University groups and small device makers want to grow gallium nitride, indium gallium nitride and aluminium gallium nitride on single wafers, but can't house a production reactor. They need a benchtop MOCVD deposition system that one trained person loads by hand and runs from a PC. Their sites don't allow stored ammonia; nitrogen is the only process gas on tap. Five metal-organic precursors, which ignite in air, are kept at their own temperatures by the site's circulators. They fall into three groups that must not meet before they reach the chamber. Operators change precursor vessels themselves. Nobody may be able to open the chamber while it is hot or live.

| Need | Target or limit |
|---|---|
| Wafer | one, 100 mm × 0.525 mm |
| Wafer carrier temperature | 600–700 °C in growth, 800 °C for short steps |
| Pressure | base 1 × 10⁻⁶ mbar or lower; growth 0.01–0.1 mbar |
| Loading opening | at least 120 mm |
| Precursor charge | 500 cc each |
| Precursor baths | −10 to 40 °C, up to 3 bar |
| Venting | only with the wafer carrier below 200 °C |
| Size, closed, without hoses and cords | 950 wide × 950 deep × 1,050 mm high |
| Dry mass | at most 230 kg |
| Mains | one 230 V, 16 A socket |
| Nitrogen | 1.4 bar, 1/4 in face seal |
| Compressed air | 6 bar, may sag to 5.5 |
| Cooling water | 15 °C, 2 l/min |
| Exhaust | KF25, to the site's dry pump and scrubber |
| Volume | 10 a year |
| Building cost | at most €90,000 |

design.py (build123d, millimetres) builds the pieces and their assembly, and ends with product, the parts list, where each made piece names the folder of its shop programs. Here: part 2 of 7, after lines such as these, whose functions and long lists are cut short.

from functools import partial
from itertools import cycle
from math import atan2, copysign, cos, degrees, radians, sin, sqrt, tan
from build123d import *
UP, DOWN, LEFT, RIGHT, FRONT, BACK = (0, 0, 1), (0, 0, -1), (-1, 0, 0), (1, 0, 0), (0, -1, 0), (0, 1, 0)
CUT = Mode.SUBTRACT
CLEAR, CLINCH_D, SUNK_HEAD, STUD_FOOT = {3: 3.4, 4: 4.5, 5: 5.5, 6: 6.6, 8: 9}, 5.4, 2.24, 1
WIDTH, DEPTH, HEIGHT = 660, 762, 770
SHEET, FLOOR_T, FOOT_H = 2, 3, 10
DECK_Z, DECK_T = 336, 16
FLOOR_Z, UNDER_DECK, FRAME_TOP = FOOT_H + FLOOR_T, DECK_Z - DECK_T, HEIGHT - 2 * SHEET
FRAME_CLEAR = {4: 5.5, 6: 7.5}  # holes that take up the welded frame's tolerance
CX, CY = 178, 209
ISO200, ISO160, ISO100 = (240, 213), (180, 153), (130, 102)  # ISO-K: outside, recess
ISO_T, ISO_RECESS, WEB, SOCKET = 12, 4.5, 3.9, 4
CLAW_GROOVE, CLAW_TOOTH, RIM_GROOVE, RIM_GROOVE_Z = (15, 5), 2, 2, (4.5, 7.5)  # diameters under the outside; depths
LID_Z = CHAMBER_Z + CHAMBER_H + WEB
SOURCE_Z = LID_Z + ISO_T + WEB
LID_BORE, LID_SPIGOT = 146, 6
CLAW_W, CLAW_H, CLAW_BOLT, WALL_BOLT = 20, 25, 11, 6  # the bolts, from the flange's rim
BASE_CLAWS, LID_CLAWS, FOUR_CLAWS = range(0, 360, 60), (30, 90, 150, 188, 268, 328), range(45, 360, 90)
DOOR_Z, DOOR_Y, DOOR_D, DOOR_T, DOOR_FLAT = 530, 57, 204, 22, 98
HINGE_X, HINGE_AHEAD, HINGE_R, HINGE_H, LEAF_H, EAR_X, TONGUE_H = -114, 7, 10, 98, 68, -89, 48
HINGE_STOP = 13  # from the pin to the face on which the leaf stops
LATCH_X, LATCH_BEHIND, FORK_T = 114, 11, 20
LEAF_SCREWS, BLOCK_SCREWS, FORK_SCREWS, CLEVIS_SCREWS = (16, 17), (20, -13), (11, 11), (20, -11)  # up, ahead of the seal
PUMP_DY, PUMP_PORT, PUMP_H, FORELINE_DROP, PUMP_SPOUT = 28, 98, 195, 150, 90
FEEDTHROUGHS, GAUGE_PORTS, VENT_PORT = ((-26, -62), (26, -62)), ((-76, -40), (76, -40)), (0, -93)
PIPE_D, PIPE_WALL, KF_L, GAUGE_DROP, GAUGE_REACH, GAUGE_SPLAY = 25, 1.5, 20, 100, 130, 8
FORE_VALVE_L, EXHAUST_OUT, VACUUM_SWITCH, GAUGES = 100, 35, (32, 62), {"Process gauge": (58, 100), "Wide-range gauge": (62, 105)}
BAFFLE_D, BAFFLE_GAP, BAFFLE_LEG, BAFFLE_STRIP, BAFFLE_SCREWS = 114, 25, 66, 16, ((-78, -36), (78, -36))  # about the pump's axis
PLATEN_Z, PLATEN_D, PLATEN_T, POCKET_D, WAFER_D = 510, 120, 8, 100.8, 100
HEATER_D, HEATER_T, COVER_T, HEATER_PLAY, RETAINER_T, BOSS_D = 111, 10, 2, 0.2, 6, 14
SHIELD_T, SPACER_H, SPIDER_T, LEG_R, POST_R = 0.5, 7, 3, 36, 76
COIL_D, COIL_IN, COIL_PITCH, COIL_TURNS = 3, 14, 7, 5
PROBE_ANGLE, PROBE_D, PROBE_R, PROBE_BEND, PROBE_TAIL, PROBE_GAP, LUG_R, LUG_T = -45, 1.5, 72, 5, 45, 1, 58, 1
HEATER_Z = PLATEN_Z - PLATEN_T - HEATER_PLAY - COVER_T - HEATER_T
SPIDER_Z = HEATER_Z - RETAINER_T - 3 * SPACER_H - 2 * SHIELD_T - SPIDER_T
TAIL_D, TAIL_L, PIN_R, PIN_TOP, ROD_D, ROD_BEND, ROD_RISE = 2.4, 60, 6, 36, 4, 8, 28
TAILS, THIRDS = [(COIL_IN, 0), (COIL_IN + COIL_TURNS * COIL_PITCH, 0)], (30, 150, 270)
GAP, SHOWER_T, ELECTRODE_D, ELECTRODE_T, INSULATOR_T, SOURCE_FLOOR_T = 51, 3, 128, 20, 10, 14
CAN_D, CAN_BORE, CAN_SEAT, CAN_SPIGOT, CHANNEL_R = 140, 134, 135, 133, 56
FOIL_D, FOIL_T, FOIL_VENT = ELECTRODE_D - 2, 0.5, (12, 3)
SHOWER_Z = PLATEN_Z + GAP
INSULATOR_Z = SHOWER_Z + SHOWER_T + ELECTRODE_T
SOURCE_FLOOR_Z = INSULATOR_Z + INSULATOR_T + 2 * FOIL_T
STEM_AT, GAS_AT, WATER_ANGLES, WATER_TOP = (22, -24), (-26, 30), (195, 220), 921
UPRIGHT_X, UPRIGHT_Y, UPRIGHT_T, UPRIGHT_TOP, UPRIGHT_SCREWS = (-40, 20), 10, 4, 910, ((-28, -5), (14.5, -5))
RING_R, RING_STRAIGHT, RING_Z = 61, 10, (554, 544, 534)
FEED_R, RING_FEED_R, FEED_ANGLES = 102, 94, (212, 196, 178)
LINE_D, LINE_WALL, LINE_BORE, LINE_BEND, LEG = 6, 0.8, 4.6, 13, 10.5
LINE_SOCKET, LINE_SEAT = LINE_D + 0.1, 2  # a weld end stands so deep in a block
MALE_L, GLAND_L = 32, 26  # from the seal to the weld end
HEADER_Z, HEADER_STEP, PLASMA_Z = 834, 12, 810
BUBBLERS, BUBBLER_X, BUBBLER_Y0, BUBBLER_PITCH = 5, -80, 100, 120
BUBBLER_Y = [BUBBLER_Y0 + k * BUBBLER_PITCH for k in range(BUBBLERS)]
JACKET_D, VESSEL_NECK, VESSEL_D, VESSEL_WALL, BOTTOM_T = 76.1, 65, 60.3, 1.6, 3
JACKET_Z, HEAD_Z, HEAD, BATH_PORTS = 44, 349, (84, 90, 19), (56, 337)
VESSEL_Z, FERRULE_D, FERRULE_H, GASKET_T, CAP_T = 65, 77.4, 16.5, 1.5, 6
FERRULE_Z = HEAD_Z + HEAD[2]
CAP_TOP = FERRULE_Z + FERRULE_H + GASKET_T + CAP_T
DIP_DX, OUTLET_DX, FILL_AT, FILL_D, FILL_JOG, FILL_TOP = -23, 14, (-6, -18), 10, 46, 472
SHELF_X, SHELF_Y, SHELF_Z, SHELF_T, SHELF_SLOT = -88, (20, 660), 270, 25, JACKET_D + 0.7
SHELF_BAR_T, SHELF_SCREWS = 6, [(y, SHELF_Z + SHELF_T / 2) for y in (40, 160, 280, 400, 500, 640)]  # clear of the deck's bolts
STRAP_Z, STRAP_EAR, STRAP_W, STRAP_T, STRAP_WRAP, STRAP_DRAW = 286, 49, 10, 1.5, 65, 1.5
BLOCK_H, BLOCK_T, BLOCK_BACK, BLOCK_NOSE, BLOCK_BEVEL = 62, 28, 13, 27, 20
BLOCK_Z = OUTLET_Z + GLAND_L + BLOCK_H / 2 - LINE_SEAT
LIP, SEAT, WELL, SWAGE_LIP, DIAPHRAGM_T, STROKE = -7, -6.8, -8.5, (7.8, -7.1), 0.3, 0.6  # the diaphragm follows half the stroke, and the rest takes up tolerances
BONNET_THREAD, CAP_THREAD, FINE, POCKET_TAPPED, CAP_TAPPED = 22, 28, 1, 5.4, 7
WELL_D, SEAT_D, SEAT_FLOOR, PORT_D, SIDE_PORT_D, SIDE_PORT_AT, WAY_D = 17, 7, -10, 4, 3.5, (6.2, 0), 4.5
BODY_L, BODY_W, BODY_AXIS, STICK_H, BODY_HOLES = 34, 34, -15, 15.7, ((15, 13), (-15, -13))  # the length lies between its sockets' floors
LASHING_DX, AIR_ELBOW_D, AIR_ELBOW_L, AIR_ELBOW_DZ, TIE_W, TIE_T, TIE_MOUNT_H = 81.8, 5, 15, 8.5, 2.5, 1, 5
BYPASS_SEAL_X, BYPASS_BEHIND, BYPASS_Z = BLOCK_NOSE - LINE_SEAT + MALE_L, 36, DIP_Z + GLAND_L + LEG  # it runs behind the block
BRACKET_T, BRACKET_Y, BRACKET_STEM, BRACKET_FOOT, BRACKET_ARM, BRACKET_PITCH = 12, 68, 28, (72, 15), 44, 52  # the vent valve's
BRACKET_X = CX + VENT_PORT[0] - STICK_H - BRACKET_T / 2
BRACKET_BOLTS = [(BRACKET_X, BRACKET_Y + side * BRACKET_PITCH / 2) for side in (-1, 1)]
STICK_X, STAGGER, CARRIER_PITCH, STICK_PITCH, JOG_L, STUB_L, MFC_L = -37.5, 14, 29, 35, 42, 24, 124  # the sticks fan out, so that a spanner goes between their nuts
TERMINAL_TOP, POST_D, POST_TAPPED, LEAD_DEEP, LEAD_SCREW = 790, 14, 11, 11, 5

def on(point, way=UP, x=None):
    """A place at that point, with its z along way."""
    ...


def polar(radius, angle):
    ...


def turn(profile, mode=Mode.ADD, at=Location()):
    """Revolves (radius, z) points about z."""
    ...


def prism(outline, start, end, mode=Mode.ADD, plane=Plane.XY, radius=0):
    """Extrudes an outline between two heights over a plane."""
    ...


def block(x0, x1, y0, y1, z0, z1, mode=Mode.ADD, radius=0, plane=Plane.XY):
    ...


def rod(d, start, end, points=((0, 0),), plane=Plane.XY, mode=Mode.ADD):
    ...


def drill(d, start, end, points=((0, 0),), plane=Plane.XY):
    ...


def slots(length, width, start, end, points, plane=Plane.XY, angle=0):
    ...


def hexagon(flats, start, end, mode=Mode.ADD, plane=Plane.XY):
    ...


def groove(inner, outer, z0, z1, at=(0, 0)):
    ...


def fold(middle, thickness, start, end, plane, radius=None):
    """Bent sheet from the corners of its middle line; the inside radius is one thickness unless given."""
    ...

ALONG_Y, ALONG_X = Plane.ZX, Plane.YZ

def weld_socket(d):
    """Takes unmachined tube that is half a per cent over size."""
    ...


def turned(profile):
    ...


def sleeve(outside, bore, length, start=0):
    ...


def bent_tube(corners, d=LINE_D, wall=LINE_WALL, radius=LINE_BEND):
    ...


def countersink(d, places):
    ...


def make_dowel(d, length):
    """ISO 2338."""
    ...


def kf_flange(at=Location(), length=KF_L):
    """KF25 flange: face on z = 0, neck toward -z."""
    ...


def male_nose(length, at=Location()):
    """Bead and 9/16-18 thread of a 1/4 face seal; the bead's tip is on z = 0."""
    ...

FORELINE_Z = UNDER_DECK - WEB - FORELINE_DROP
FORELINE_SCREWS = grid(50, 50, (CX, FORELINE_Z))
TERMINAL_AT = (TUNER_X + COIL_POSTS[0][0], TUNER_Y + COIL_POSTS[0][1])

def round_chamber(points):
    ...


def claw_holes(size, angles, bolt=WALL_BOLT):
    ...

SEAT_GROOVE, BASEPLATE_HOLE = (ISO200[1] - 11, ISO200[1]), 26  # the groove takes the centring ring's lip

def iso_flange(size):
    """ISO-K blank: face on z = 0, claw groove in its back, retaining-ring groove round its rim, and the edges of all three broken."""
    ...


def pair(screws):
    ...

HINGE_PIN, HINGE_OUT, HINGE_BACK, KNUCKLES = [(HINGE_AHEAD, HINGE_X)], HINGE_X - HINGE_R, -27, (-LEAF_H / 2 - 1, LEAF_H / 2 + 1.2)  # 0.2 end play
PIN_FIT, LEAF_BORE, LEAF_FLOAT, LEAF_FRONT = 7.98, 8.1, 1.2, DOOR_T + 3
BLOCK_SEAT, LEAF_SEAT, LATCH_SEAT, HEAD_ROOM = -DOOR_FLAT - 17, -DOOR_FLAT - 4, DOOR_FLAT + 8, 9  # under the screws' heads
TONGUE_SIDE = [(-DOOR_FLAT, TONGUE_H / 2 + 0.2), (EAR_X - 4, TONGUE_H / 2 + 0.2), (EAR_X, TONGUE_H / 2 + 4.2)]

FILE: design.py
TONGUE_SLOT, RELIEF_D, RELIEFS = TONGUE_SIDE[::-1] + [(x, -y) for x, y in TONGUE_SIDE], 6, [(1.5 - DOOR_FLAT, s * (TONGUE_H / 2 - 1.5)) for s in (-1, 1)]
CLEVIS_GAP, CLEVIS_BRIDGE = 9.2, -LATCH_BEHIND - 4


def make_hinge_block():
    stop = HINGE_AHEAD - HINGE_STOP
    with BuildPart() as piece:
        block(HINGE_BACK, stop, HINGE_OUT, -DOOR_FLAT, -HINGE_H / 2, HINGE_H / 2, plane=ALONG_Y)
        for ends in zip(KNUCKLES, (-HINGE_H / 2, HINGE_H / 2)):
            block(stop, HINGE_AHEAD, HINGE_OUT, HINGE_X + HINGE_R, *ends, plane=ALONG_Y)
            rod(2 * HINGE_R, *ends, HINGE_PIN, ALONG_Y)
        drill(PIN_FIT, -HINGE_H, HINGE_H, HINGE_PIN, ALONG_Y)
        drill(CLEAR[5], HINGE_OUT, -DOOR_FLAT, pair(BLOCK_SCREWS), ALONG_X)
        drill(HEAD_ROOM, HINGE_OUT, BLOCK_SEAT, pair(BLOCK_SCREWS), ALONG_X)
    return piece.part


def make_hinge_leaf():
    """Its bore is a slot: the door shuts flat on the O-ring, which stands 1.1 proud, before knob and vacuum draw it home"""
    with BuildPart() as piece:
        block(HINGE_AHEAD, LEAF_FRONT, HINGE_OUT, EAR_X - 0.3, -HINGE_H / 2, HINGE_H / 2, plane=ALONG_Y)
        fillet(piece.edges().filter_by(Axis.Y).group_by(Axis.Z)[-1].sort_by(Axis.X)[0], 4)
        rod(2 * HINGE_R, -LEAF_H / 2, LEAF_H / 2, HINGE_PIN, ALONG_Y)
        fillet(piece.edges().filter_by(Axis.Y).sort_by_distance((HINGE_X + HINGE_R, 0, HINGE_AHEAD))[0], 6.5)
        for side in (-1, 1):
            ends = side * LEAF_H / 2, side * HINGE_H
            drill(2 * HINGE_R + 1, *ends, HINGE_PIN, ALONG_Y)
            touch = Vector(HINGE_PIN[0]) + polar(HINGE_R + 0.5, 17)
            prism([HINGE_PIN[0], touch, touch + polar(15, -73), (HINGE_AHEAD, HINGE_OUT)], *ends, CUT, ALONG_Y)
        prism(TONGUE_SLOT, 0, LEAF_FRONT, CUT)
        drill(RELIEF_D, 0, LEAF_FRONT, RELIEFS)  # corner reliefs
        slots(LEAF_BORE + LEAF_FLOAT, LEAF_BORE, -HINGE_H, HINGE_H, [(HINGE_AHEAD - LEAF_FLOAT / 2, HINGE_X)], ALONG_Y)
        drill(CLEAR[5], HINGE_OUT, -DOOR_FLAT, pair(LEAF_SCREWS), ALONG_X)
        drill(HEAD_ROOM, HINGE_OUT, LEAF_SEAT, pair(LEAF_SCREWS), ALONG_X)
    return piece.part


def make_latch_fork():
    with BuildPart() as piece:
        block(DOOR_FLAT, LATCH_X + 12, -18, 18, 2, FORK_T, radius=2)
        slots(48.4, 8.4, 0, FORK_T, [(LATCH_X + 20, 0)])
        drill(CLEAR[5], DOOR_FLAT, LATCH_X + 12, pair(FORK_SCREWS), ALONG_X)
        drill(HEAD_ROOM, LATCH_SEAT, LATCH_X + 12, pair(FORK_SCREWS), ALONG_X)
    return piece.part


def make_latch_clevis():
    """The bolt swings between two cheeks until it lies on the bridge."""
    z, half = -LATCH_BEHIND, CLEVIS_GAP / 2
    with BuildPart() as piece:
        prism([(DOOR_FLAT, -26), (LATCH_SEAT, -26), (LATCH_SEAT, -12), (LATCH_X + 16, -12), (LATCH_X + 16, 12), (LATCH_SEAT, 12), (LATCH_SEAT, 26), (DOOR_FLAT, 26)], z - 9, z + 9, radius=3)
        block(LATCH_X - 11, LATCH_X + 11, -half, half, z - 9, z + 9, CUT, 3)
        block(LATCH_X, LATCH_X + 16, -half, half, CLEVIS_BRIDGE, z + 9, CUT)
        drill(PIN_FIT, -12, 12, [(z, LATCH_X)], ALONG_Y)
        drill(CLEAR[5], DOOR_FLAT, LATCH_SEAT, pair(CLEVIS_SCREWS), ALONG_X)
    return piece.part


def make_latch_bolt():
    """DIN 444 eye bolt, M8 x 50."""
    with BuildPart() as piece:
        Sphere(9, rotation=(90, 0, 0))
        Box(20, 9, 20, mode=Mode.INTERSECT)
        rod(8, 0, 50)
        drill(8.05, -5, 5, plane=ALONG_Y)
    return piece.part


def make_door_knob():
    with BuildPart() as piece:
        turn([(0, 0), (11, 0), (12, 16), (27, 20), (31, 23), (31, 31), (27, 35), (14, 37), (0, 37)])
        drill(14, 15, 40, [polar(35.5, a) for a in range(0, 360, 36)])
        drill(8, 0, 24)
    return piece.part


TOOTH_X, CLAW_CHEEK, HEEL_X, CLAW_TOP = (-7.2, -4), 1, (16, 21), CLAW_H - ISO_T - WEB
CLAW_THROAT, HEEL_H, CLAW_BEVELS, CLAW_HOLE = 0.5, 1.5, (3, 1), 8.4


def claw_blank(heel=ISO_T + WEB):
    """ISO-K claw; the origin is on the rim of the flange's back, and the tooth lies in its groove."""
    (nose, tooth), (instep, back), sole = TOOTH_X, HEEL_X, HEEL_H - heel
    prism([(nose, -CLAW_TOOTH), (tooth, -CLAW_TOOTH), (tooth, CLAW_THROAT), (CLAW_CHEEK, CLAW_THROAT), (CLAW_CHEEK, sole), (instep, sole), (instep, -heel), (back, -heel),
           (back, CLAW_TOP - CLAW_BEVELS[1]), (back - CLAW_BEVELS[1], CLAW_TOP), (nose + CLAW_BEVELS[0], CLAW_TOP), (nose, CLAW_TOP - CLAW_BEVELS[0])], -CLAW_W / 2, CLAW_W / 2, plane=Plane.XZ)


def make_claw():
    with BuildPart() as piece:
        claw_blank()
        drill(CLAW_HOLE, -CLAW_H, CLAW_TOP, [(CLAW_BOLT, 0)])
    return piece.part


def make_lower_claw():
    with BuildPart() as piece:
        claw_blank(ISO_T)
        drill(8, -ISO_T, CLAW_TOP, [(CLAW_BOLT, 0)])
    return piece.part


def make_wall_claw():
    """For a port in a plate: the bolt passes close by the rim, in a slot."""
    with BuildPart() as piece:
        claw_blank()
        drill(CLAW_HOLE, CLAW_THROAT, CLAW_TOP, [(WALL_BOLT, 0)])
        slots(WALL_BOLT - CLAW_CHEEK + CLAW_HOLE, CLAW_HOLE, -CLAW_H, CLAW_THROAT, [((WALL_BOLT + CLAW_CHEEK) / 2, 0)])
    return piece.part


LID_TAPPED, LID_WAY, LID_SOCKET = 14, (4, 12), (5, 3)  # slanted gas ways from the stubs to a bore over each ring feed
LID_WAYS = [Plane(Rot(0, 0, a) * on((FEED_R, 0, ISO_T), (RING_FEED_R - FEED_R, 0, -ISO_T), BACK)) for a in FEED_ANGLES]
RING_SOCKETS, FEED_SOCKETS = ([polar(radius, a) for a in FEED_ANGLES] for radius in (RING_FEED_R, FEED_R))


def make_lid():
    """ISO-K200 below, a wall port for ISO-K160 above."""
    with BuildPart() as piece:
        iso_flange(ISO200)
        groove(*SEAT_GROOVE, 0, ISO_RECESS)
        rod(SEAT_GROOVE[0], -LID_SPIGOT, 0)
        drill(LID_BORE, -LID_SPIGOT, ISO_T)
        drill(ISO160[1], ISO_T - ISO_RECESS, ISO_T)
        drill(8, ISO_T - LID_TAPPED, ISO_T, claw_holes(ISO160, FOUR_CLAWS))
        drill(LINE_SOCKET, -LID_SPIGOT, 0, RING_SOCKETS)
        drill(LID_SOCKET[0], 0, LID_SOCKET[1], RING_SOCKETS)
        drill(LINE_SOCKET, ISO_T - LINE_SEAT, ISO_T, FEED_SOCKETS)
        for way in LID_WAYS:
            drill(*LID_WAY, -2, plane=way)
            with Locations(way.offset(LID_WAY[1])):
                Cone(LID_WAY[0] / 2, 0, 0.3 * LID_WAY[0], align=(Align.CENTER, Align.CENTER, Align.MIN), mode=CUT)
    return piece.part


# ---------------------------------------------------------------- gas rings and plasma source

RING_TEE_R = LINE_BEND + sqrt((RING_R - LINE_BEND) ** 2 + RING_STRAIGHT ** 2 - LEG ** 2)
FEED_TOP = HEADER_Z - LEG - GLAND_L - MALE_L
SOURCE_TOP, SOURCE_FLOOR_TOP = SOURCE_Z + ISO_T, SOURCE_FLOOR_Z + SOURCE_FLOOR_T
WATER_AT = [polar(CHANNEL_R, a) for a in WATER_ANGLES]
SHOWER_SCREWS = [polar(59, a) for a in range(0, 360, 45)]
BUSH_TOP, WASHER_T, DISC_T, DISC_CONE = SOURCE_TOP + 5, 1.6, 0.9, 0.1
STEM_DISCS, BOLT_DISCS = 2, 4  # nested in each half of a stack
STACK_H, BOLT_STACK_H = (2 * (WASHER_T + nested * DISC_T + DISC_CONE) for nested in (STEM_DISCS, BOLT_DISCS))
COUPLER_Z, COUPLER_H, COUPLER_FLATS, STEM_TAPPED, STEM_HOLE = BUSH_TOP + STACK_H, 28, (12, 10), 14, 16.5
STEM_L, STEM_THREADS = COUPLER_Z - INSULATOR_Z + 20, (12, 14)
BUSH_SPIGOT, SLEEVE_ROOM, SLEEVE_Z = 8, 0.6, SOURCE_FLOOR_Z - FOIL_T
RING_END, JET_D = degrees(atan2(RING_STRAIGHT, RING_R - LINE_BEND) + atan2(LEG, RING_TEE_R - LINE_BEND)), 1
JETS = [Plane(Rot(0, 0, a) * Pos(RING_R, 0) * Rot(0, -120, 0)) for a in range(26, 360, 28)]
RISER_D, RISER_BORE, RISER_SOCKET, RISER_L = 8, 4, 8, SOURCE_TOP + 3 - SOURCE_FLOOR_TOP
DRAW_POINTS = [STEM_AT, (0, 0)]  # the stem, and the bolt in the middle
SOURCE_PORTS = (STEM_HOLE, [STEM_AT]), (23, [GAS_AT, (0, 0)]), (RISER_D + 0.5, WATER_AT)
SOURCE_SEALS = [(19.6, 26.2, at) for at in DRAW_POINTS] + [(13.6, 20.2, GAS_AT)]
SEAL_DEEP, CHANNEL, COVER_SEAT, WELD_RELIEF = 1.9 - FOIL_T, (8, 10), (12, 3), (10, 1.5)  # wide, deep
CHANNEL_ARC = (0, 0), CHANNEL_R, WATER_ANGLES[1], 360 + WATER_ANGLES[0] - WATER_ANGLES[1]
PLENUM, GAS_INLET, SHOWER_TAPPED, VENT_D = (108, 4), 3, 9, 1.5
GAS_BUSH_D, GAS_BUSH_BORE, GAS_BUSH_SEAT, GAS_BUSH_NOSE = 5.5, 1.5, (5.7, 5), (3.8, 10)  # seat and nose: diameter, length
SHOWER_HOLE, SHOWER_HOLES = 0.8, [(0, 0)] + [polar(10 * n, 60 * k / n) for n in range(1, 6) for k in range(6 * n)]


def make_gas_ring():
    """Closed by a weld tee; twelve jets aim in and down at the wafer"""
    x, y = polar(RING_R, RING_END)
    with BuildPart() as piece:
        with BuildLine() as path:
            for side in (-1, 1):
                end = JernArc((RING_TEE_R, side * LEG), (0, side), LINE_BEND, side * RING_END)
                Line(end @ 1, (x, side * y))
            ThreePointArc((x, -y), (-RING_R, 0), (x, y))
        with BuildSketch(Plane((RING_TEE_R, LEG, 0), RIGHT, BACK)):
            Circle(LINE_D / 2)
            Circle(LINE_D / 2 - LINE_WALL, mode=CUT)
        sweep(path=path.wire())
        for jet in JETS:
            drill(JET_D, LINE_D / 4, 3 * LINE_D / 4, plane=jet)
    return piece.part


RING_FEED_WAYS = [[(RING_TEE_R + LEG, 0, 0), (RING_FEED_R, 0, 0), (RING_FEED_R, 0, LID_Z - z)] for z in RING_Z]


def make_ring_feed(ring):
    return bent_tube(RING_FEED_WAYS[ring])


def make_source_flange():
    """ISO-K160. The hole under the upright's foot lets a key down to the electrode's bolt"""
    with BuildPart() as piece:
        iso_flange(ISO160)
        groove(CAN_SPIGOT, ISO160[1], 0, ISO_RECESS)
        for d, places in SOURCE_PORTS:
            drill(d, 0, ISO_T, places)
        drill(4, 0, ISO_T, UPRIGHT_SCREWS)
    return piece.part


def make_source_can():
    """Holds air above its floor, and is the earthed dark-space shield below it"""
    high = SOURCE_Z + ISO_RECESS - SHOWER_Z
    with BuildPart() as piece:
        rod(CAN_D, 0, high)
        drill(CAN_BORE, 0, high)
        drill(CAN_SEAT, 0, SOURCE_FLOOR_TOP - SHOWER_Z)
    return piece.part


def source_seals(z):
    for inner, outer, at in SOURCE_SEALS:
        groove(inner, outer, z, z + SEAL_DEEP, at)


def make_source_floor():
    """The water runs the long way round from one tube to the other"""
    t = SOURCE_FLOOR_T
    with BuildPart() as piece:
        rod(CAN_SEAT - 0.2, 0, t)
        groove(2 * CHANNEL_R - COVER_SEAT[0], 2 * CHANNEL_R + COVER_SEAT[0], t - COVER_SEAT[1], t)
        with BuildSketch(Plane.XY.offset(t)):
            with BuildLine(mode=Mode.PRIVATE):
                way = CenterArc(*CHANNEL_ARC)
            SlotArc(way.edge(), CHANNEL[0])
        extrude(amount=-CHANNEL[1], mode=CUT)
        drill(STEM_HOLE, 0, t, DRAW_POINTS)
        drill(LINE_SOCKET, 0, t, [GAS_AT])
        drill(*WELD_RELIEF, 0, [GAS_AT])  # the gas tube is welded on the vacuum side, below the face
        source_seals(0)
    return piece.part


def make_channel_cover():
    wide, t = COVER_SEAT
    with BuildPart() as piece:
        rod(2 * CHANNEL_R + wide - 0.4, 0, t)
        drill(2 * CHANNEL_R - wide + 0.4, 0, t)
        drill(LINE_SOCKET, 0, t, WATER_AT)
    return piece.part


def make_water_riser():
    """Welded to the channel's cover and tested before the can goes on; the copper tube is brazed into its top, above the flange"""
    bore, r, spigot, seat = RISER_BORE / 2, RISER_D / 2, LINE_D / 2, RISER_L - RISER_SOCKET
    return turned([(bore, -COVER_SEAT[1]), (spigot, -COVER_SEAT[1]), (spigot, 0), (r, 0), (r, RISER_L), (LINE_SOCKET / 2, RISER_L), (LINE_SOCKET / 2, seat), (bore, seat)])


def make_heat_foil():
    """One on each side of the insulator carries the electrode's 250 W to the cooled floor: about 3.7 W/K in all, 85 C at the seals"""
    with BuildPart() as piece:
        rod(FOIL_D, 0, FOIL_T)
        for _, outer, at in SOURCE_SEALS:
            drill(outer, 0, FOIL_T, [at])
        for x, y in SHOWER_SCREWS:
            slots(*FOIL_VENT, 0, FOIL_T, [(x, y)], angle=degrees(atan2(y, x)))  # the screws' holes vent through these
    return piece.part


def make_source_insulator(skin=0):
    faces = -skin, INSULATOR_T + skin
    with BuildPart() as piece:
        rod(CAN_BORE - 2, *faces)
        drill(8.5, *faces, DRAW_POINTS)
        drill(GAS_BUSH_D + 1, *faces, [GAS_AT])
    return piece.part


def make_gas_bush():
    """Keeps a discharge out of the earthed gas tube; z = 0 is the electrode's top"""
    bore, r, nose, shoulder = GAS_BUSH_BORE / 2, GAS_BUSH_D / 2, GAS_BUSH_NOSE[0] / 2, SOURCE_FLOOR_Z - INSULATOR_Z
    foot, tip = -GAS_BUSH_SEAT[1], shoulder + GAS_BUSH_NOSE[1]
    return turned([(bore, foot), (r - 0.3, foot), (r, foot + 0.3), (r, shoulder), (nose, shoulder), (nose, tip - 1), (nose - 0.4, tip), (bore, tip)])


def make_electrode():
    """The plenum lies in its underside"""
    t = ELECTRODE_T
    with BuildPart() as piece:
        rod(ELECTRODE_D, 0, t)
        drill(*PLENUM, 0)
        drill(3, 0, SHOWER_TAPPED, SHOWER_SCREWS)
        drill(VENT_D, 0, t, SHOWER_SCREWS)
        drill(8, t - STEM_TAPPED, t, DRAW_POINTS)
        drill(GAS_INLET, 0, t, [GAS_AT])
        drill(GAS_BUSH_SEAT[0], t - GAS_BUSH_SEAT[1], t, [GAS_AT])
        source_seals(t - SEAL_DEEP)
    return piece.part


def make_shower_plate():
    with BuildPart() as piece:
        rod(ELECTRODE_D, 0, SHOWER_T)
        drill(CLEAR[3], 0, SHOWER_T, SHOWER_SCREWS)
        countersink(3, [on((x, y, 0), DOWN) for x, y in SHOWER_SCREWS])
        drill(SHOWER_HOLE, 0, SHOWER_T, SHOWER_HOLES)
    return piece.part


def make_rf_stem():
    """Threaded M8 at both ends; it draws the electrode up onto its seals"""
    return make_dowel(8, STEM_L)


def make_stem_bush():
    return turned([(4.1, -BUSH_SPIGOT), (8.1, -BUSH_SPIGOT), (8.1, 0), (11, 0), (11, BUSH_TOP - SOURCE_TOP), (4.1, BUSH_TOP - SOURCE_TOP)])


def make_disc_spring():
    """DIN 2093 A16 as fitted, 0.25 flatter than free. They pull on the middle bolt with 3.8 kN, and on the stem with 1.9 kN cold and 1.1 kN warm"""
    return turned([(4.1, DISC_CONE), (8, 0), (8, DISC_T), (4.1, DISC_T + DISC_CONE)])


def make_rf_coupler():
    """The stem's nut and the lead's socket"""
    with BuildPart() as piece:
        rod(POST_D, 0, COUPLER_H)
        for side in (-1, 1):
            block(-POST_D, POST_D, side * COUPLER_FLATS[0] / 2, side * POST_D, 0, COUPLER_FLATS[1], CUT)
        drill(8, 0, STEM_TAPPED)
        drill(LINE_SOCKET, COUPLER_H - LEAD_DEEP, COUPLER_H)
        drill(3, 0, POST_D / 2, [(0, COUPLER_H - LEAD_SCREW)], ALONG_X)
    return piece.part


WATER_RISE, WATER_FOOT = WATER_TOP - SOURCE_FLOOR_TOP, (0, 0, RISER_L - RISER_SOCKET)
WATER_INLET_WAY = [WATER_FOOT, (0, 0, WATER_RISE - 3), (0, 92, WATER_RISE - 3)]
WATER_OUTLET_WAY = [WATER_FOOT, (0, 0, WATER_RISE - 116), (18, 0, WATER_RISE - 72), (18, 0, WATER_RISE), (18, 96, WATER_RISE)]


def make_water_inlet_tube():
    return bent_tube(WATER_INLET_WAY)


def make_water_outlet_tube():
    return bent_tube(WATER_OUTLET_WAY)


def make_water_elbow():
    """Compression elbow from 6 mm copper to hose; the tube enters along +y, the hose leaves downward."""
    with BuildPart() as piece:
        Box(11, 11, 11)
        hexagon(12.7, -19, -9, plane=ALONG_Y)
        rod(10, -9, 0, plane=ALONG_Y)
        rod(10, -12, 0)
        drill(LINE_D, -19, -8, plane=ALONG_Y)
        drill(4, -8, 1, plane=ALONG_Y)
        drill(LINE_BORE, -12, 2)
    return piece.part


def make_stem_sleeve(skin=0):
    """Stands on the insulator, and is ground to end just under the bush, so that the stem's pull never reaches it"""
    return sleeve(16, 8.5, SOURCE_TOP - BUSH_SPIGOT - SLEEVE_ROOM - SLEEVE_Z + 2 * skin, -skin)


def make_upright():
    """Earthed screen beside the RF lead."""
    half = UPRIGHT_T / 2
    y, top = UPRIGHT_Y + half, UPRIGHT_TOP - SOURCE_TOP - half
    with BuildPart() as piece:
        fold([(-12, half), (y, half), (y, top), (y + 18, top)], UPRIGHT_T, *UPRIGHT_X, ALONG_X)
        drill(CLEAR[4], 0, UPRIGHT_T, UPRIGHT_SCREWS)
    return piece.part


# The RF lead's corners, about the stem's axis at the bench's level
LEAD_END = (TERMINAL_AT[0] - CX - STEM_AT[0], TERMINAL_AT[1] - CY - STEM_AT[1])
LEAD = [(0, 0, COUPLER_Z + COUPLER_H - LEAD_DEEP), (0, 0, 892), (0, 30, 936), (12, 90, 912), (*LEAD_END, 912), (*LEAD_END, TERMINAL_TOP - LEAD_DEEP)]
WRAP_T, SOURCE_WRAP_H, TUNER_WRAP_H, WRAP_NECK = 2, 130, 105, (8.5, 116)  # neck: radius, height
WRAP_START = Vector(LEAD[-3]) + (Vector(LEAD[-2]) - LEAD[-3]).normalized() * LINE_BEND


def make_rf_lead():
    return bent_tube(LEAD)


def make_loop_sleeve():
    """Clear, over the live loop between the wraps"""
    start = Vector(0, 0, BUSH_TOP + SOURCE_WRAP_H)
    with BuildPart() as piece:
        with BuildLine() as path:
            FilletPolyline(LEAD, radius=LINE_BEND)
        with BuildSketch(Plane(start)):
            Circle(LINE_D / 2 + 1)
            Circle(LINE_D / 2, mode=CUT)
        sweep(path=path.wire().trim(start, WRAP_START))
    return piece.part


def make_lead_wrap():
    """Along the level run behind the upright, and down to the terminal's wrap"""
    return bent_tube([WRAP_START, LEAD[-2], (*LEAD_END, TERMINAL_TOP + TUNER_WRAP_H)], LINE_D + 2 * WRAP_T, WRAP_T)


def make_source_wrap():
    top = STACK_H + COUPLER_H
    return turned([(7.8, 0), (10, 0), (10, top + 3), WRAP_NECK, (WRAP_NECK[0], 120), (5, SOURCE_WRAP_H), (LINE_D / 2, SOURCE_WRAP_H), (LINE_D / 2, top), (6.8, top), (6.8, STACK_H), (7.8, STACK_H)])


def make_wrap_tie():
    """Holds the tape's end."""
    r = WRAP_NECK[0]
    with BuildPart() as piece:
        rod(2 * (r + TIE_T), 0, TIE_W)
        drill(2 * r, 0, TIE_W)
        block(-2.3, 2.3, -r - 4.5, -r - 0.5, -1, TIE_W + 1, radius=0.8)
    return piece.part


def make_tuner_wrap():
    return turned([(6.8, -12), (8.5, -12), (8.5, 6), (6, 20), (5.5, TUNER_WRAP_H), (LINE_D / 2, TUNER_WRAP_H), (LINE_D / 2, 0), (6.8, 0)])


# ---------------------------------------------------------------- heated platen

LEGS = [polar(LEG_R, a + 60) for a in THIRDS]
BOSS_END, BOSS_TAPPED, HEATER_BORE, SKIRT_BORE, POCKET_DEEP = HEATER_Z - PLATEN_Z, 13.5, BOSS_D + 0.5, HEATER_D + 1, 0.5
PROBE_WELL, PROBE_NOTCH, TAIL_HOLE, COIL_GROOVE, NOTCH, NOTCH_R = (1.6, 40), (4, 3), 4, COIL_D + 0.4, (14, 1.5), 49
TAIL_ROOM, STUD_L, STUD_NECK, TOMMY_HOLE, SIDE_SHIELD = 6.2, 8, (4.6, 2), (3, 4), (PLATEN_D + 10, 1)
WELL_MOUTH = Plane(Rot(0, 0, PROBE_ANGLE) * on((PLATEN_D / 2, 0, -PLATEN_T / 2), LEFT))


def make_platen():
    """Wafer pocket 100, with a notch for tweezers; the thermocouple's well runs from the rim in under the wafer. z = 0 is its top."""
    r, skirt = PLATEN_D / 2, BOSS_END + 1
    with BuildPart() as piece:
        turn([(0, 0), (r - 1, 0), (r, -1), (r, skirt), (SKIRT_BORE / 2, skirt), (SKIRT_BORE / 2, -PLATEN_T), (BOSS_D / 2, -PLATEN_T), (BOSS_D / 2, BOSS_END), (0, BOSS_END)])
        drill(POCKET_D, -POCKET_DEEP, 0)
        drill(6, BOSS_END, BOSS_END + BOSS_TAPPED)
        drill(PROBE_WELL[0], 0, PROBE_WELL[1], plane=WELL_MOUTH)
        slots(2 * (r - NOTCH_R) + NOTCH[0], NOTCH[0], -NOTCH[1], 0, [(0, -r)], angle=90)
    return piece.part


def coil_arcs(offset=0):
    """The element's spiral as half circles: start, middle and end of each."""
    ends = [(-1) ** k * (COIL_IN + offset + k * COIL_PITCH / 2) for k in range(2 * COIL_TURNS + 1)]
    return [((a, 0), ((a + b) / 2, (a - b) / 2), (b, 0)) for a, b in zip(ends, ends[1:])]


def make_heater_body():
    with BuildPart() as piece:
        rod(HEATER_D, 0, HEATER_T)
        with BuildLine(Plane.XY.offset(HEATER_T)) as spiral:
            for points in coil_arcs():
                ThreePointArc(*points)
        with BuildSketch(Plane((COIL_IN, 0, HEATER_T), RIGHT, BACK)):
            Rectangle(COIL_GROOVE, 2 * COIL_D)
        sweep(path=spiral.wire(), mode=CUT)
        drill(HEATER_BORE, 0, HEATER_T)
        drill(TAIL_HOLE, 0, HEATER_T, TAILS)
    return piece.part


def make_heater_element():
    """Coiled wire with two straight tails, drawn as its envelope"""
    with BuildPart() as piece:
        with BuildLine() as spiral:
            for points in coil_arcs():
                ThreePointArc(*points)
        with BuildSketch(Plane((COIL_IN, 0, 0), RIGHT, BACK)):
            Circle(COIL_D / 2)
        sweep(path=spiral.wire())
        rod(TAIL_D, -TAIL_L, 0.5, TAILS)
    return piece.part


def make_heater_cover():
    with BuildPart() as piece:
        rod(HEATER_D, 0, COVER_T)
        drill(HEATER_BORE, 0, COVER_T)
    return piece.part


def make_retaining_disc():
    with BuildPart() as piece:
        rod(HEATER_D, 0, RETAINER_T)
        drill(CLEAR[6], 0, RETAINER_T)
        drill(4, 0, RETAINER_T, LEGS)
        drill(TAIL_ROOM, 0, RETAINER_T, TAILS)
        block(TAILS[1][0], HEATER_D, -TAIL_ROOM / 2, TAIL_ROOM / 2, 0, RETAINER_T, CUT)
    return piece.part


def make_heat_shield():
    with BuildPart() as piece:
        rod(PLATEN_D + 2, 0, SHIELD_T)
        drill(12, 0, SHIELD_T)
        drill(CLEAR[4], 0, SHIELD_T, LEGS)
        drill(TAIL_ROOM, 0, SHIELD_T, TAILS)
    return piece.part


def make_side_shield():
    """The thermocouple passes a notch in its upper edge."""
    (d, t), (wide, deep), high = SIDE_SHIELD, PROBE_NOTCH, PLATEN_Z - 3 - SPIDER_Z - SPIDER_T
    with BuildPart() as piece:
        rod(d, 0, high)
        drill(d - 2 * t, 0, high)
        block(0, d, -wide / 2, wide / 2, high - deep, high, CUT, plane=Plane(Rot(0, 0, PROBE_ANGLE)))
    return piece.part


def make_shield_spacer():
    return sleeve(9, 4.4, SPACER_H)


def make_lead_sleeve():
    return sleeve(6, 2.6, HEATER_Z - SPIDER_Z - SPIDER_T)


def make_heater_spider():
    posts = [polar(POST_R, a) for a in THIRDS]
    with BuildPart() as piece:
        with BuildSketch():
            Circle(PLATEN_D / 2 + 8)
            with PolarLocations(POST_R - 10, 3, THIRDS[0]):
                SlotOverall(36, 16)
        extrude(amount=SPIDER_T)
        drill(CLEAR[4], 0, SPIDER_T, LEGS + posts)
        drill(5, 0, SPIDER_T, TAILS)
        drill(4, 0, SPIDER_T, [polar(LUG_R, PROBE_ANGLE)])
    return piece.part


def make_platen_post():
    """The deck's blind hole vents through the stud and the hole for the tommy bar."""
    high, neck = SPIDER_Z - DECK_Z, STUD_NECK[0] / 2
    with BuildPart() as piece:
        turn([(0, -STUD_L), (2.4, -STUD_L), (3, 0.6 - STUD_L), (3, -STUD_NECK[1]), (neck, -STUD_NECK[1]), (neck, 0), (5, 0), (5, high), (0, high)])
        drill(4, high - POST_TAPPED, high)
        drill(VENT_D, -STUD_L, TOMMY_HOLE[1])
        drill(TOMMY_HOLE[0], -5, 5, [(0, TOMMY_HOLE[1])], ALONG_X)
    return piece.part


def make_thermocouple():
    """Sheathed twin couple. It lies 26 diameters deep in the platen, clear of the well's end, and comes down outside the shields, so that it
    never sees the heater; its bend takes up the expansion. z = 0 is the spider's underside, to which its lug is screwed."""
    high, tip = PLATEN_Z - PLATEN_T / 2 - SPIDER_Z, PLATEN_D / 2 - PROBE_WELL[1] + PROBE_GAP
    with BuildPart() as piece:
        add(bent_tube([(tip, 0, high), (PROBE_R, 0, high), (PROBE_R, 0, -PROBE_TAIL)], PROBE_D, 0, PROBE_BEND))
        block(LUG_R - 5, PROBE_R + 3, -5, 5, -LUG_T, 0, radius=2)
        drill(FRAME_CLEAR[4], -LUG_T, 0, [(LUG_R, 0)])
        rod(5, -PROBE_TAIL, 15 - PROBE_TAIL, [(PROBE_R, 0)])  # ceramic end seal
    return piece.part


def make_wafer():
    with BuildPart() as piece:
        rod(WAFER_D, 0, 0.525)
        block(-20, 20, 47.3, 55, 0, 1, CUT)
    return piece.part


def make_feedthrough(pins, pin_d):
    """1 in baseplate bolt; z = 0 is the deck's top."""
    with BuildPart() as piece:
        turn([(0, -36), (12.7, -36), (12.7, 0), (19, 0), (19, 8), (10, 8), (10, 18), (0, 18)])
        groove(27.6, 34.2, 0, 1.9)
        rod(pin_d, -52, PIN_TOP, [polar(PIN_R, 360 * k / pins) for k in range(pins)])
    return piece.part


ELEMENT_Z, ROD_Z = HEATER_Z + HEATER_T - COIL_D / 2, DECK_Z + PIN_TOP
POWER_PINS = [(FEEDTHROUGHS[0][0] + side * PIN_R, FEEDTHROUGHS[0][1]) for side in (-1, 1)]
ROD_WAYS = [[(*pin, ROD_Z), (*pin, ROD_Z + ROD_RISE), (*tail, ROD_Z + ROD_RISE), (*tail, ELEMENT_Z - TAIL_L)] for pin, tail in zip(POWER_PINS, TAILS)]
BARREL_D, BARREL_L, ROD_BORE, TAIL_BORE = 10, 20, ROD_D + 0.1, TAIL_D + 0.1


def make_heater_rod(tail):
    """Bare and stiff, from a feedthrough pin to a tail; its crank takes up the expansion"""
    return bent_tube(ROD_WAYS[tail], ROD_D, 0, ROD_BEND)


def make_barrel_clamp(upper_bore):
    """Two conductors butt in its middle, each under a set screw"""
    half = BARREL_L / 2
    with BuildPart() as piece:
        rod(BARREL_D, -half, half)
        drill(ROD_BORE, -half, 0)
        drill(upper_bore, 0, half)
        drill(3, -BARREL_D / 2, BARREL_D / 2, [(0, -half / 2), (0, half / 2)], ALONG_X)
    return piece.part


# ---------------------------------------------------------------- vacuum

def make_kf_flange():
    with BuildPart() as piece:
        kf_flange()
    return piece.part


GAUGE_WAY, GAUGE_BEND = [(0, 0, SOCKET), (0, 0, -GAUGE_DROP), (GAUGE_REACH, 0, -GAUGE_DROP)], 50

def make_gauge_elbow():
    return bent_tube(GAUGE_WAY, PIPE_D, PIPE_WALL, GAUGE_BEND)


def make_gauge(d, length):
    with BuildPart() as piece:
        kf_flange(length=28)
        turn([(0, -28), (d / 2 - 2, -28), (d / 2, -30), (d / 2, 2 - length), (d / 2 - 2, -length), (0, -length)])
        rod(12, -length - SOCKET, -length)  # M12 socket
    return piece.part


def make_pressure_switch():
    """1/4 face seal male on z = 0. The chamber's closes below 10 mbar, the nitrogen's above 1.2 bar"""
    r, long = VACUUM_SWITCH[0] / 2, VACUUM_SWITCH[1]
    with BuildPart() as piece:
        male_nose(22)
        turn([(0, -22), (r, -22), (r, 2 - long), (r - 2, -long), (0, -long)])
        hexagon(19, -22, -15.7)
        drill(LINE_BORE, -22, 0)
    return piece.part


def make_relief_valve():
    """1/4 face seal male on z = 0. It lifts at 0.07 bar, and passes all that the open needle gives at 2 bar (85 l/min) at 0.25 bar"""
    with BuildPart() as piece:
        male_nose(16)
        hexagon(22.2, -42, -15.7)
        drill(LINE_BORE, -22, 0)
        drill(LINE_BORE, -42, -30)  # the poppet between the two bores is left out
    return piece.part


VENT_CROSS_Z = UNDER_DECK + LINE_SEAT - STUB_L - LEG
VENT_VALVE = on((*round_chamber([VENT_PORT])[0], VENT_CROSS_Z - LEG - MALE_L - GLAND_L - BODY_L / 2), RIGHT, UP)
VENT_SCREWS = [VENT_VALVE * Pos(x, y, -BODY_AXIS) for x, y in BODY_HOLES]


def make_vent_bracket():
    """Hangs the vent valve from the deck, so that its weight, its hoses and a spanner don't load the welded stub"""
    (foot, high), stem, (_, y, z) = BRACKET_FOOT, BRACKET_STEM / 2, VENT_VALVE.position
    reach, top, bottom, sole = y + BODY_W / 2 + 2 - BRACKET_Y, z + BRACKET_ARM / 2, z - BRACKET_ARM / 2, UNDER_DECK - high
    outline = [(-foot / 2, UNDER_DECK), (-foot / 2, sole), (-stem, sole), (-stem, bottom), (reach, bottom), (reach, top), (stem, top), (stem, sole), (foot / 2, sole), (foot / 2, UNDER_DECK)]
    faces = BRACKET_X - BRACKET_T / 2, BRACKET_X + BRACKET_T / 2
    with BuildPart() as piece:
        prism([(BRACKET_Y + across, up) for across, up in outline], *faces, plane=ALONG_X, radius=4)
        drill(FRAME_CLEAR[6], sole, UNDER_DECK, BRACKET_BOLTS)
        drill(4, *faces, [(screw.position.Y, screw.position.Z) for screw in VENT_SCREWS], ALONG_X)
    return piece.part


def make_pump_baffle():
    """Bright sheet that keeps the heater's radiation off the turbo's rotor; the gap round it is as large as the port."""
    half, (x, y) = SHEET / 2, BAFFLE_SCREWS[1]
    side = [(half, x + BAFFLE_STRIP / 2), (half, BAFFLE_LEG), (BAFFLE_GAP + half, BAFFLE_LEG)]
    with BuildPart() as piece:
        with BuildSketch(ALONG_Y.offset(y)):
            with BuildLine():
                FilletPolyline(side + [(z, -across) for z, across in side[::-1]], radius=SHEET + half)
            trace(line_width=SHEET)
        extrude(amount=BAFFLE_STRIP / 2, both=True)
        rod(BAFFLE_D, BAFFLE_GAP, BAFFLE_GAP + SHEET)
        drill(CLEAR[4], 0, SHEET, BAFFLE_SCREWS)
    return piece.part


def blade_row(z, inner, outer, tilt):
    with Locations((0, 0, z)), PolarLocations((inner + outer) / 2, 14):
        Box(outer - inner, 9, 1, rotation=(tilt, 0, 0))


def make_turbo_case():
    """260 l/s pump with its drive unit: ISO-K100 inlet on z = 0, KF25 foreline toward +y. The scroll pump roughs the chamber through it,
    its speed sets the growth pressure of 0.01 to 0.1 mbar, and the air from the floor's inlets cools it."""
    r = ISO100[0] / 2
    with BuildPart() as piece:
        turn([(ISO100[1] / 2, 0), (r, 0), (r, -ISO_T), (r - 2.5, -ISO_T), (r - 2.5, 2 - ISO_T), (r - 7.5, 2 - ISO_T), (r - 7.5, -ISO_T), (55, -ISO_T), (55, -40), (60, -46), (60, -118), (63, -118), (63, 4 - PUMP_H), (59, -PUMP_H), (0, -PUMP_H),
              (0, -185), (6.05, -185), (6.05, -160), (50, -160), (50, -ISO_RECESS), (ISO100[1] / 2, -ISO_RECESS)])
        block(-42, 42, -100, -45, 4 - PUMP_H, -122, radius=4)
        drill(100, -160, -100)
        kf_flange(on((0, PUMP_SPOUT, -FORELINE_DROP), BACK), 32)
        drill(18, 40, PUMP_SPOUT - 10, [(-FORELINE_DROP, 0)], ALONG_Y)
        for stage in range(4):
            blade_row(-30 - 20 * stage, 26, 52, -30)
    return piece.part


def make_turbo_rotor():
    with BuildPart() as piece:
        turn([(0, -14), (18, -14), (22, -17), (22, -108), (46, -110), (46, -136), (6, -136), (6, -185), (0, -185)])
        for stage in range(5):
            blade_row(-20 - 20 * stage, 20, 49, 30)
    return piece.part


def make_foreline_valve():
    """In-line KF25 solenoid valve; the inlet is on z = 0."""
    with BuildPart() as piece:
        block(-24, 24, -24, 24, 26, FORE_VALVE_L - 26, radius=4)
        rod(44, 24, 85, [(FORE_VALVE_L / 2, 0)], ALONG_Y)
        drill(PIPE_D - 2 * PIPE_WALL, 0, FORE_VALVE_L)
        kf_flange(on((0, 0, 0), DOWN), 26)
        kf_flange(Pos(0, 0, FORE_VALVE_L), 26)
    return piece.part


FORELINE_Y = CY + PUMP_DY + PUMP_SPOUT + FORE_VALVE_L + 2 * WEB
BELLOWS_D, BELLOWS_L, BELLOWS_PLY, BELLOWS_FOLDS, CUFF_L, CUFF_LAP, CUFF_BORE = 32, 60, 0.15, 20, 20, 5, 20


def make_bellows_cuff():
    """Its spigot is furnace-brazed into the bellows' neck; its far end is welded like a pipe"""
    outer, inner, bore = PIPE_D / 2, PIPE_D / 2 - PIPE_WALL, CUFF_BORE / 2
    spigot = inner - 0.04
    return turned([(bore, -CUFF_LAP), (spigot - 0.3, -CUFF_LAP), (spigot, 0.5 - CUFF_LAP), (spigot, 0), (outer, 0), (outer, CUFF_L), (inner, CUFF_L), (inner, 5), (bore, 2)])


def make_foreline_bellows():
    """Takes up the frame's tolerance between the pump and the service panel"""
    return sleeve(BELLOWS_D, PIPE_D - 2 * PIPE_WALL, BELLOWS_L)  # the envelope of its folds


def make_foreline_pipe():
    return sleeve(PIPE_D, PIPE_D - 2 * PIPE_WALL, DEPTH + EXHAUST_OUT - FORELINE_Y - 2 * KF_L - 2 * CUFF_L - BELLOWS_L)


def make_foreline_plate():
    with BuildPart() as piece:
        block(-33, 33, -33, 33, 0, 3, radius=5)
        drill(PIPE_D + 0.1, 0, 3)
        drill(4, 0, 3, [(x - CX, z - FORELINE_Z) for x, z in FORELINE_SCREWS])
    return piece.part


# ---------------------------------------------------------------- bubblers and baths

def make_shelf():
    top = SHELF_Z + SHELF_T
    with BuildPart() as piece:
        block(SHELF_X, 0, *SHELF_Y, SHELF_Z, top, radius=2)
        slots(JACKET_D + 40, SHELF_SLOT, SHELF_Z, top, [(BUBBLER_X - 20, y) for y in BUBBLER_Y])
        drill(6, -22, 0, SHELF_SCREWS, ALONG_X)
        drill(4, SHELF_X, SHELF_X + 19, [(y + s * STRAP_EAR, STRAP_Z) for y in BUBBLER_Y for s in (-1, 1)], ALONG_X)
    return piece.part


def make_jacket_strap():
    """Its ears stand off the shelf, so that the screws draw it tight."""
    r, x, ear = (JACKET_D + STRAP_T) / 2, SHELF_X - BUBBLER_X - STRAP_DRAW - STRAP_T / 2, STRAP_EAR + 7
    touch = polar(r, 180 - STRAP_WRAP)
    y = touch[1] + (x - touch[0]) / tan(radians(STRAP_WRAP))
    with BuildPart() as piece:
        with BuildLine() as path:
            for side in (-1, 1):
                FilletPolyline((x, side * ear), (x, side * y), (touch[0], side * touch[1]), radius=1.5 * STRAP_T)
            ThreePointArc((touch[0], -touch[1]), (-r, 0), touch)
        with BuildSketch(Plane((x, -ear, 0), RIGHT, BACK)):
            Rectangle(STRAP_T, STRAP_W)
        sweep(path=path.wire())
        drill(CLEAR[4], x - STRAP_T, x + STRAP_T, [(s * STRAP_EAR, 0) for s in (-1, 1)], ALONG_X)
    return piece.part


def make_jacket_bottom():
    return sleeve(JACKET_D, 0, BOTTOM_T)  # welded onto the tube's end


def make_jacket_tube():
    high = HEAD_Z + SOCKET - JACKET_Z
    with BuildPart() as piece:
        rod(JACKET_D, BOTTOM_T, high)
        drill(JACKET_D - 2 * VESSEL_WALL, 0, high)
        drill(LINE_SOCKET, -JACKET_D, 0, [(0, z - JACKET_Z) for z in BATH_PORTS], ALONG_X)
    return piece.part


HEAD_BORE, BATH_SEAL_D, BATH_SEAL_Z, HEAD_SCREW_Z = VESSEL_NECK + 0.5, VESSEL_NECK + 4.7, (6, 10), 14
FERRULE_NECK, FERRULE_LAND, LEAD_IN, FERRULE_THROAT, KEEPER_GROOVE = 30, 16, 15, VESSEL_D - 2 * VESSEL_WALL, (61, 4.15)  # lead-in: degrees; groove: root diameter, width
KEEPER_Z = [HEAD_SCREW_Z - HEAD[2] + side * KEEPER_GROOVE[1] / 2 for side in (-1, 1)]


def make_jacket_head():
    """Two set screws above the seal reach into the ferrule's groove, and hold the can down against 3 bar in the bath"""
    w, d, h = HEAD
    with BuildPart() as piece:
        block(-w / 2, w / 2, -d / 2, d / 2, 0, h, radius=1)
        drill(HEAD_BORE, 0, h)
        drill(weld_socket(JACKET_D), 0, SOCKET)
        groove(VESSEL_NECK, BATH_SEAL_D, *BATH_SEAL_Z)
        drill(4, -w / 2, w / 2, [(0, HEAD_SCREW_Z)], ALONG_X)
    return piece.part


FERRULE_RIM, FERRULE_HUB, BEAD_GROOVE, BEAD_H = 2.85, 33.5, (68, 73), 1
FERRULE_BACK = FERRULE_RIM + (FERRULE_D / 2 - FERRULE_HUB) * tan(radians(20))


def make_ferrule():
    """2.5 in hygienic clamp ferrule. The can and its welds pass the bath's O-ring with 1.7 to spare; a cone leads the ring onto the turned neck"""
    r, neck, can, throat, h = FERRULE_D / 2, VESSEL_NECK / 2, VESSEL_D / 2, FERRULE_THROAT / 2, FERRULE_H
    bore, cone = neck - VESSEL_WALL, FERRULE_LAND + (neck - can) / tan(radians(LEAD_IN))
    with BuildPart() as piece:
        turn([(throat, -FERRULE_NECK), (can, -FERRULE_NECK), (can, -cone), (neck, -FERRULE_LAND), (neck, 0), (FERRULE_HUB, 0), (FERRULE_HUB, h - FERRULE_BACK), (r, h - FERRULE_RIM), (r, h),
              (bore, h), (bore, 4), (throat, 0)])
        groove(KEEPER_GROOVE[0], VESSEL_NECK, *KEEPER_Z)
        groove(*BEAD_GROOVE, h - BEAD_H, h)
    return piece.part


def make_bubbler_can():
    return sleeve(VESSEL_D, VESSEL_D - 2 * VESSEL_WALL, FERRULE_Z - FERRULE_NECK - VESSEL_Z - BOTTOM_T, BOTTOM_T)


def make_bubbler_bottom():
    return sleeve(VESSEL_D, 0, BOTTOM_T)  # welded onto the can's end, so that no crevice holds precursor


def make_ferrule_gasket():
    with BuildPart() as piece:
        rod(FERRULE_D, -0.15, GASKET_T + 0.15)  # free: the clamp squeezes it by a sixth
        drill(VESSEL_NECK - 2 * VESSEL_WALL, -1, GASKET_T + 1)
        turn([(34.1, -0.9), (36.4, -0.9), (36.4, GASKET_T + 0.9), (34.1, GASKET_T + 0.9)])
    return piece.part


LID_PORTS = (LINE_SOCKET, (DIP_DX, 0)), (LINE_BORE, (OUTLET_DX, 0)), (FILL_D + 0.1, FILL_AT)


def make_bubbler_lid():
    r = FERRULE_D / 2
    with BuildPart() as piece:
        turn([(0, 0), (r, 0), (r, FERRULE_RIM), (FERRULE_HUB, FERRULE_BACK), (FERRULE_HUB, CAP_T), (0, CAP_T)])
        groove(*BEAD_GROOVE, 0, BEAD_H)
        for d, at in LID_PORTS:
            drill(d, 0, CAP_T, [at])
        drill(LINE_SOCKET, CAP_T - LINE_SEAT, CAP_T, [(OUTLET_DX, 0)])
    return piece.part


FILL_WAY, FILL_BEND = [(0, 0, -CAP_T), (0, 0, 24), (-FILL_JOG, 0, FILL_TOP - CAP_TOP - 14), (-FILL_JOG, 0, FILL_TOP - CAP_TOP)], 22


def make_fill_tube():
    return bent_tube(FILL_WAY, FILL_D, radius=FILL_BEND)


def make_gas_tube(length):
    return sleeve(LINE_D, LINE_D - 2 * LINE_WALL, length)


def bypass_way(angle):
    """From the elbow on a block that is turned by that angle to the tee over the dip tube, about the block's middle."""
    start, bend = (tuple((Rot(0, 0, angle) * Pos(BYPASS_SEAL_X + GLAND_L + LEG, y)).position) for y in (LEG, BYPASS_BEHIND))
    return [start, bend] + [(DIP_DX - OUTLET_DX, y, BYPASS_Z - BLOCK_Z) for y in (bend[1], LEG)]


def make_bypass_tube(angle):
    return bent_tube(bypass_way(angle))


# ---------------------------------------------------------------- air valves: normally closed, with a domed diaphragm

def valve_pocket(at, depth):
    """Bonnet thread, diaphragm lip, well and seat with its swage lip, and the centre and the side port drilled to depth"""
    for d, floor in ((BONNET_THREAD, -POCKET_TAPPED), (BONNET_THREAD - FINE, LIP), (WELL_D, SWAGE_LIP[1]), (SEAT_D, SEAT_FLOOR), (PORT_D, -depth[0])):
        drill(d, floor, 0, plane=Plane(at))
    turn([(SWAGE_LIP[0] / 2, WELL), (WELL_D / 2, WELL), (WELL_D / 2, LIP), (SWAGE_LIP[0] / 2, LIP)], CUT, at)
    drill(SIDE_PORT_D, -depth[1], 0, [SIDE_PORT_AT], Plane(at))


VALVE_PLACES = [on((BLOCK_NOSE - BLOCK_BEVEL / 2, 0, s * (BLOCK_H - BLOCK_BEVEL) / 2), (1, 0, s), (s, 0, -1)) for s in (1, -1)]
BLOCK_PORTS, END_WAYS, BYPASS_WAY, BODY_PORTS, BODY_WAYS = ((30, 23.5), (30, 18)), (27, 19), 21, (15.5, 15.5), (19.5, 13.5)  # depths of the drillings


def make_valve_block():
    """Both seats open into the riser above: the lower valve from the bubbler below, the upper one from the bypass at the side."""
    h = BLOCK_H / 2
    with BuildPart() as piece:
        prism([(-BLOCK_BACK, -h), (BLOCK_NOSE - BLOCK_BEVEL, -h), (BLOCK_NOSE, BLOCK_BEVEL - h), (BLOCK_NOSE, h - BLOCK_BEVEL), (BLOCK_NOSE - BLOCK_BEVEL, h), (-BLOCK_BACK, h)], -BLOCK_T / 2, BLOCK_T / 2, plane=Plane.XZ)
        for side, place, ports, way in zip((1, -1), VALVE_PLACES, BLOCK_PORTS, END_WAYS):
            valve_pocket(place, ports)
            turn([(0, -ports[0]), (PORT_D / 2, -ports[0]), (0, -ports[0] - 0.3 * PORT_D)], CUT, place)
            for d, deep in ((PORT_D, way), (LINE_SOCKET, LINE_SEAT)):
                drill(d, (h - deep) * side, h * side)
        for d, deep in ((WAY_D, BYPASS_WAY), (LINE_SOCKET, LINE_SEAT)):
            drill(d, BLOCK_NOSE - deep, BLOCK_NOSE, plane=ALONG_X)
    return piece.part
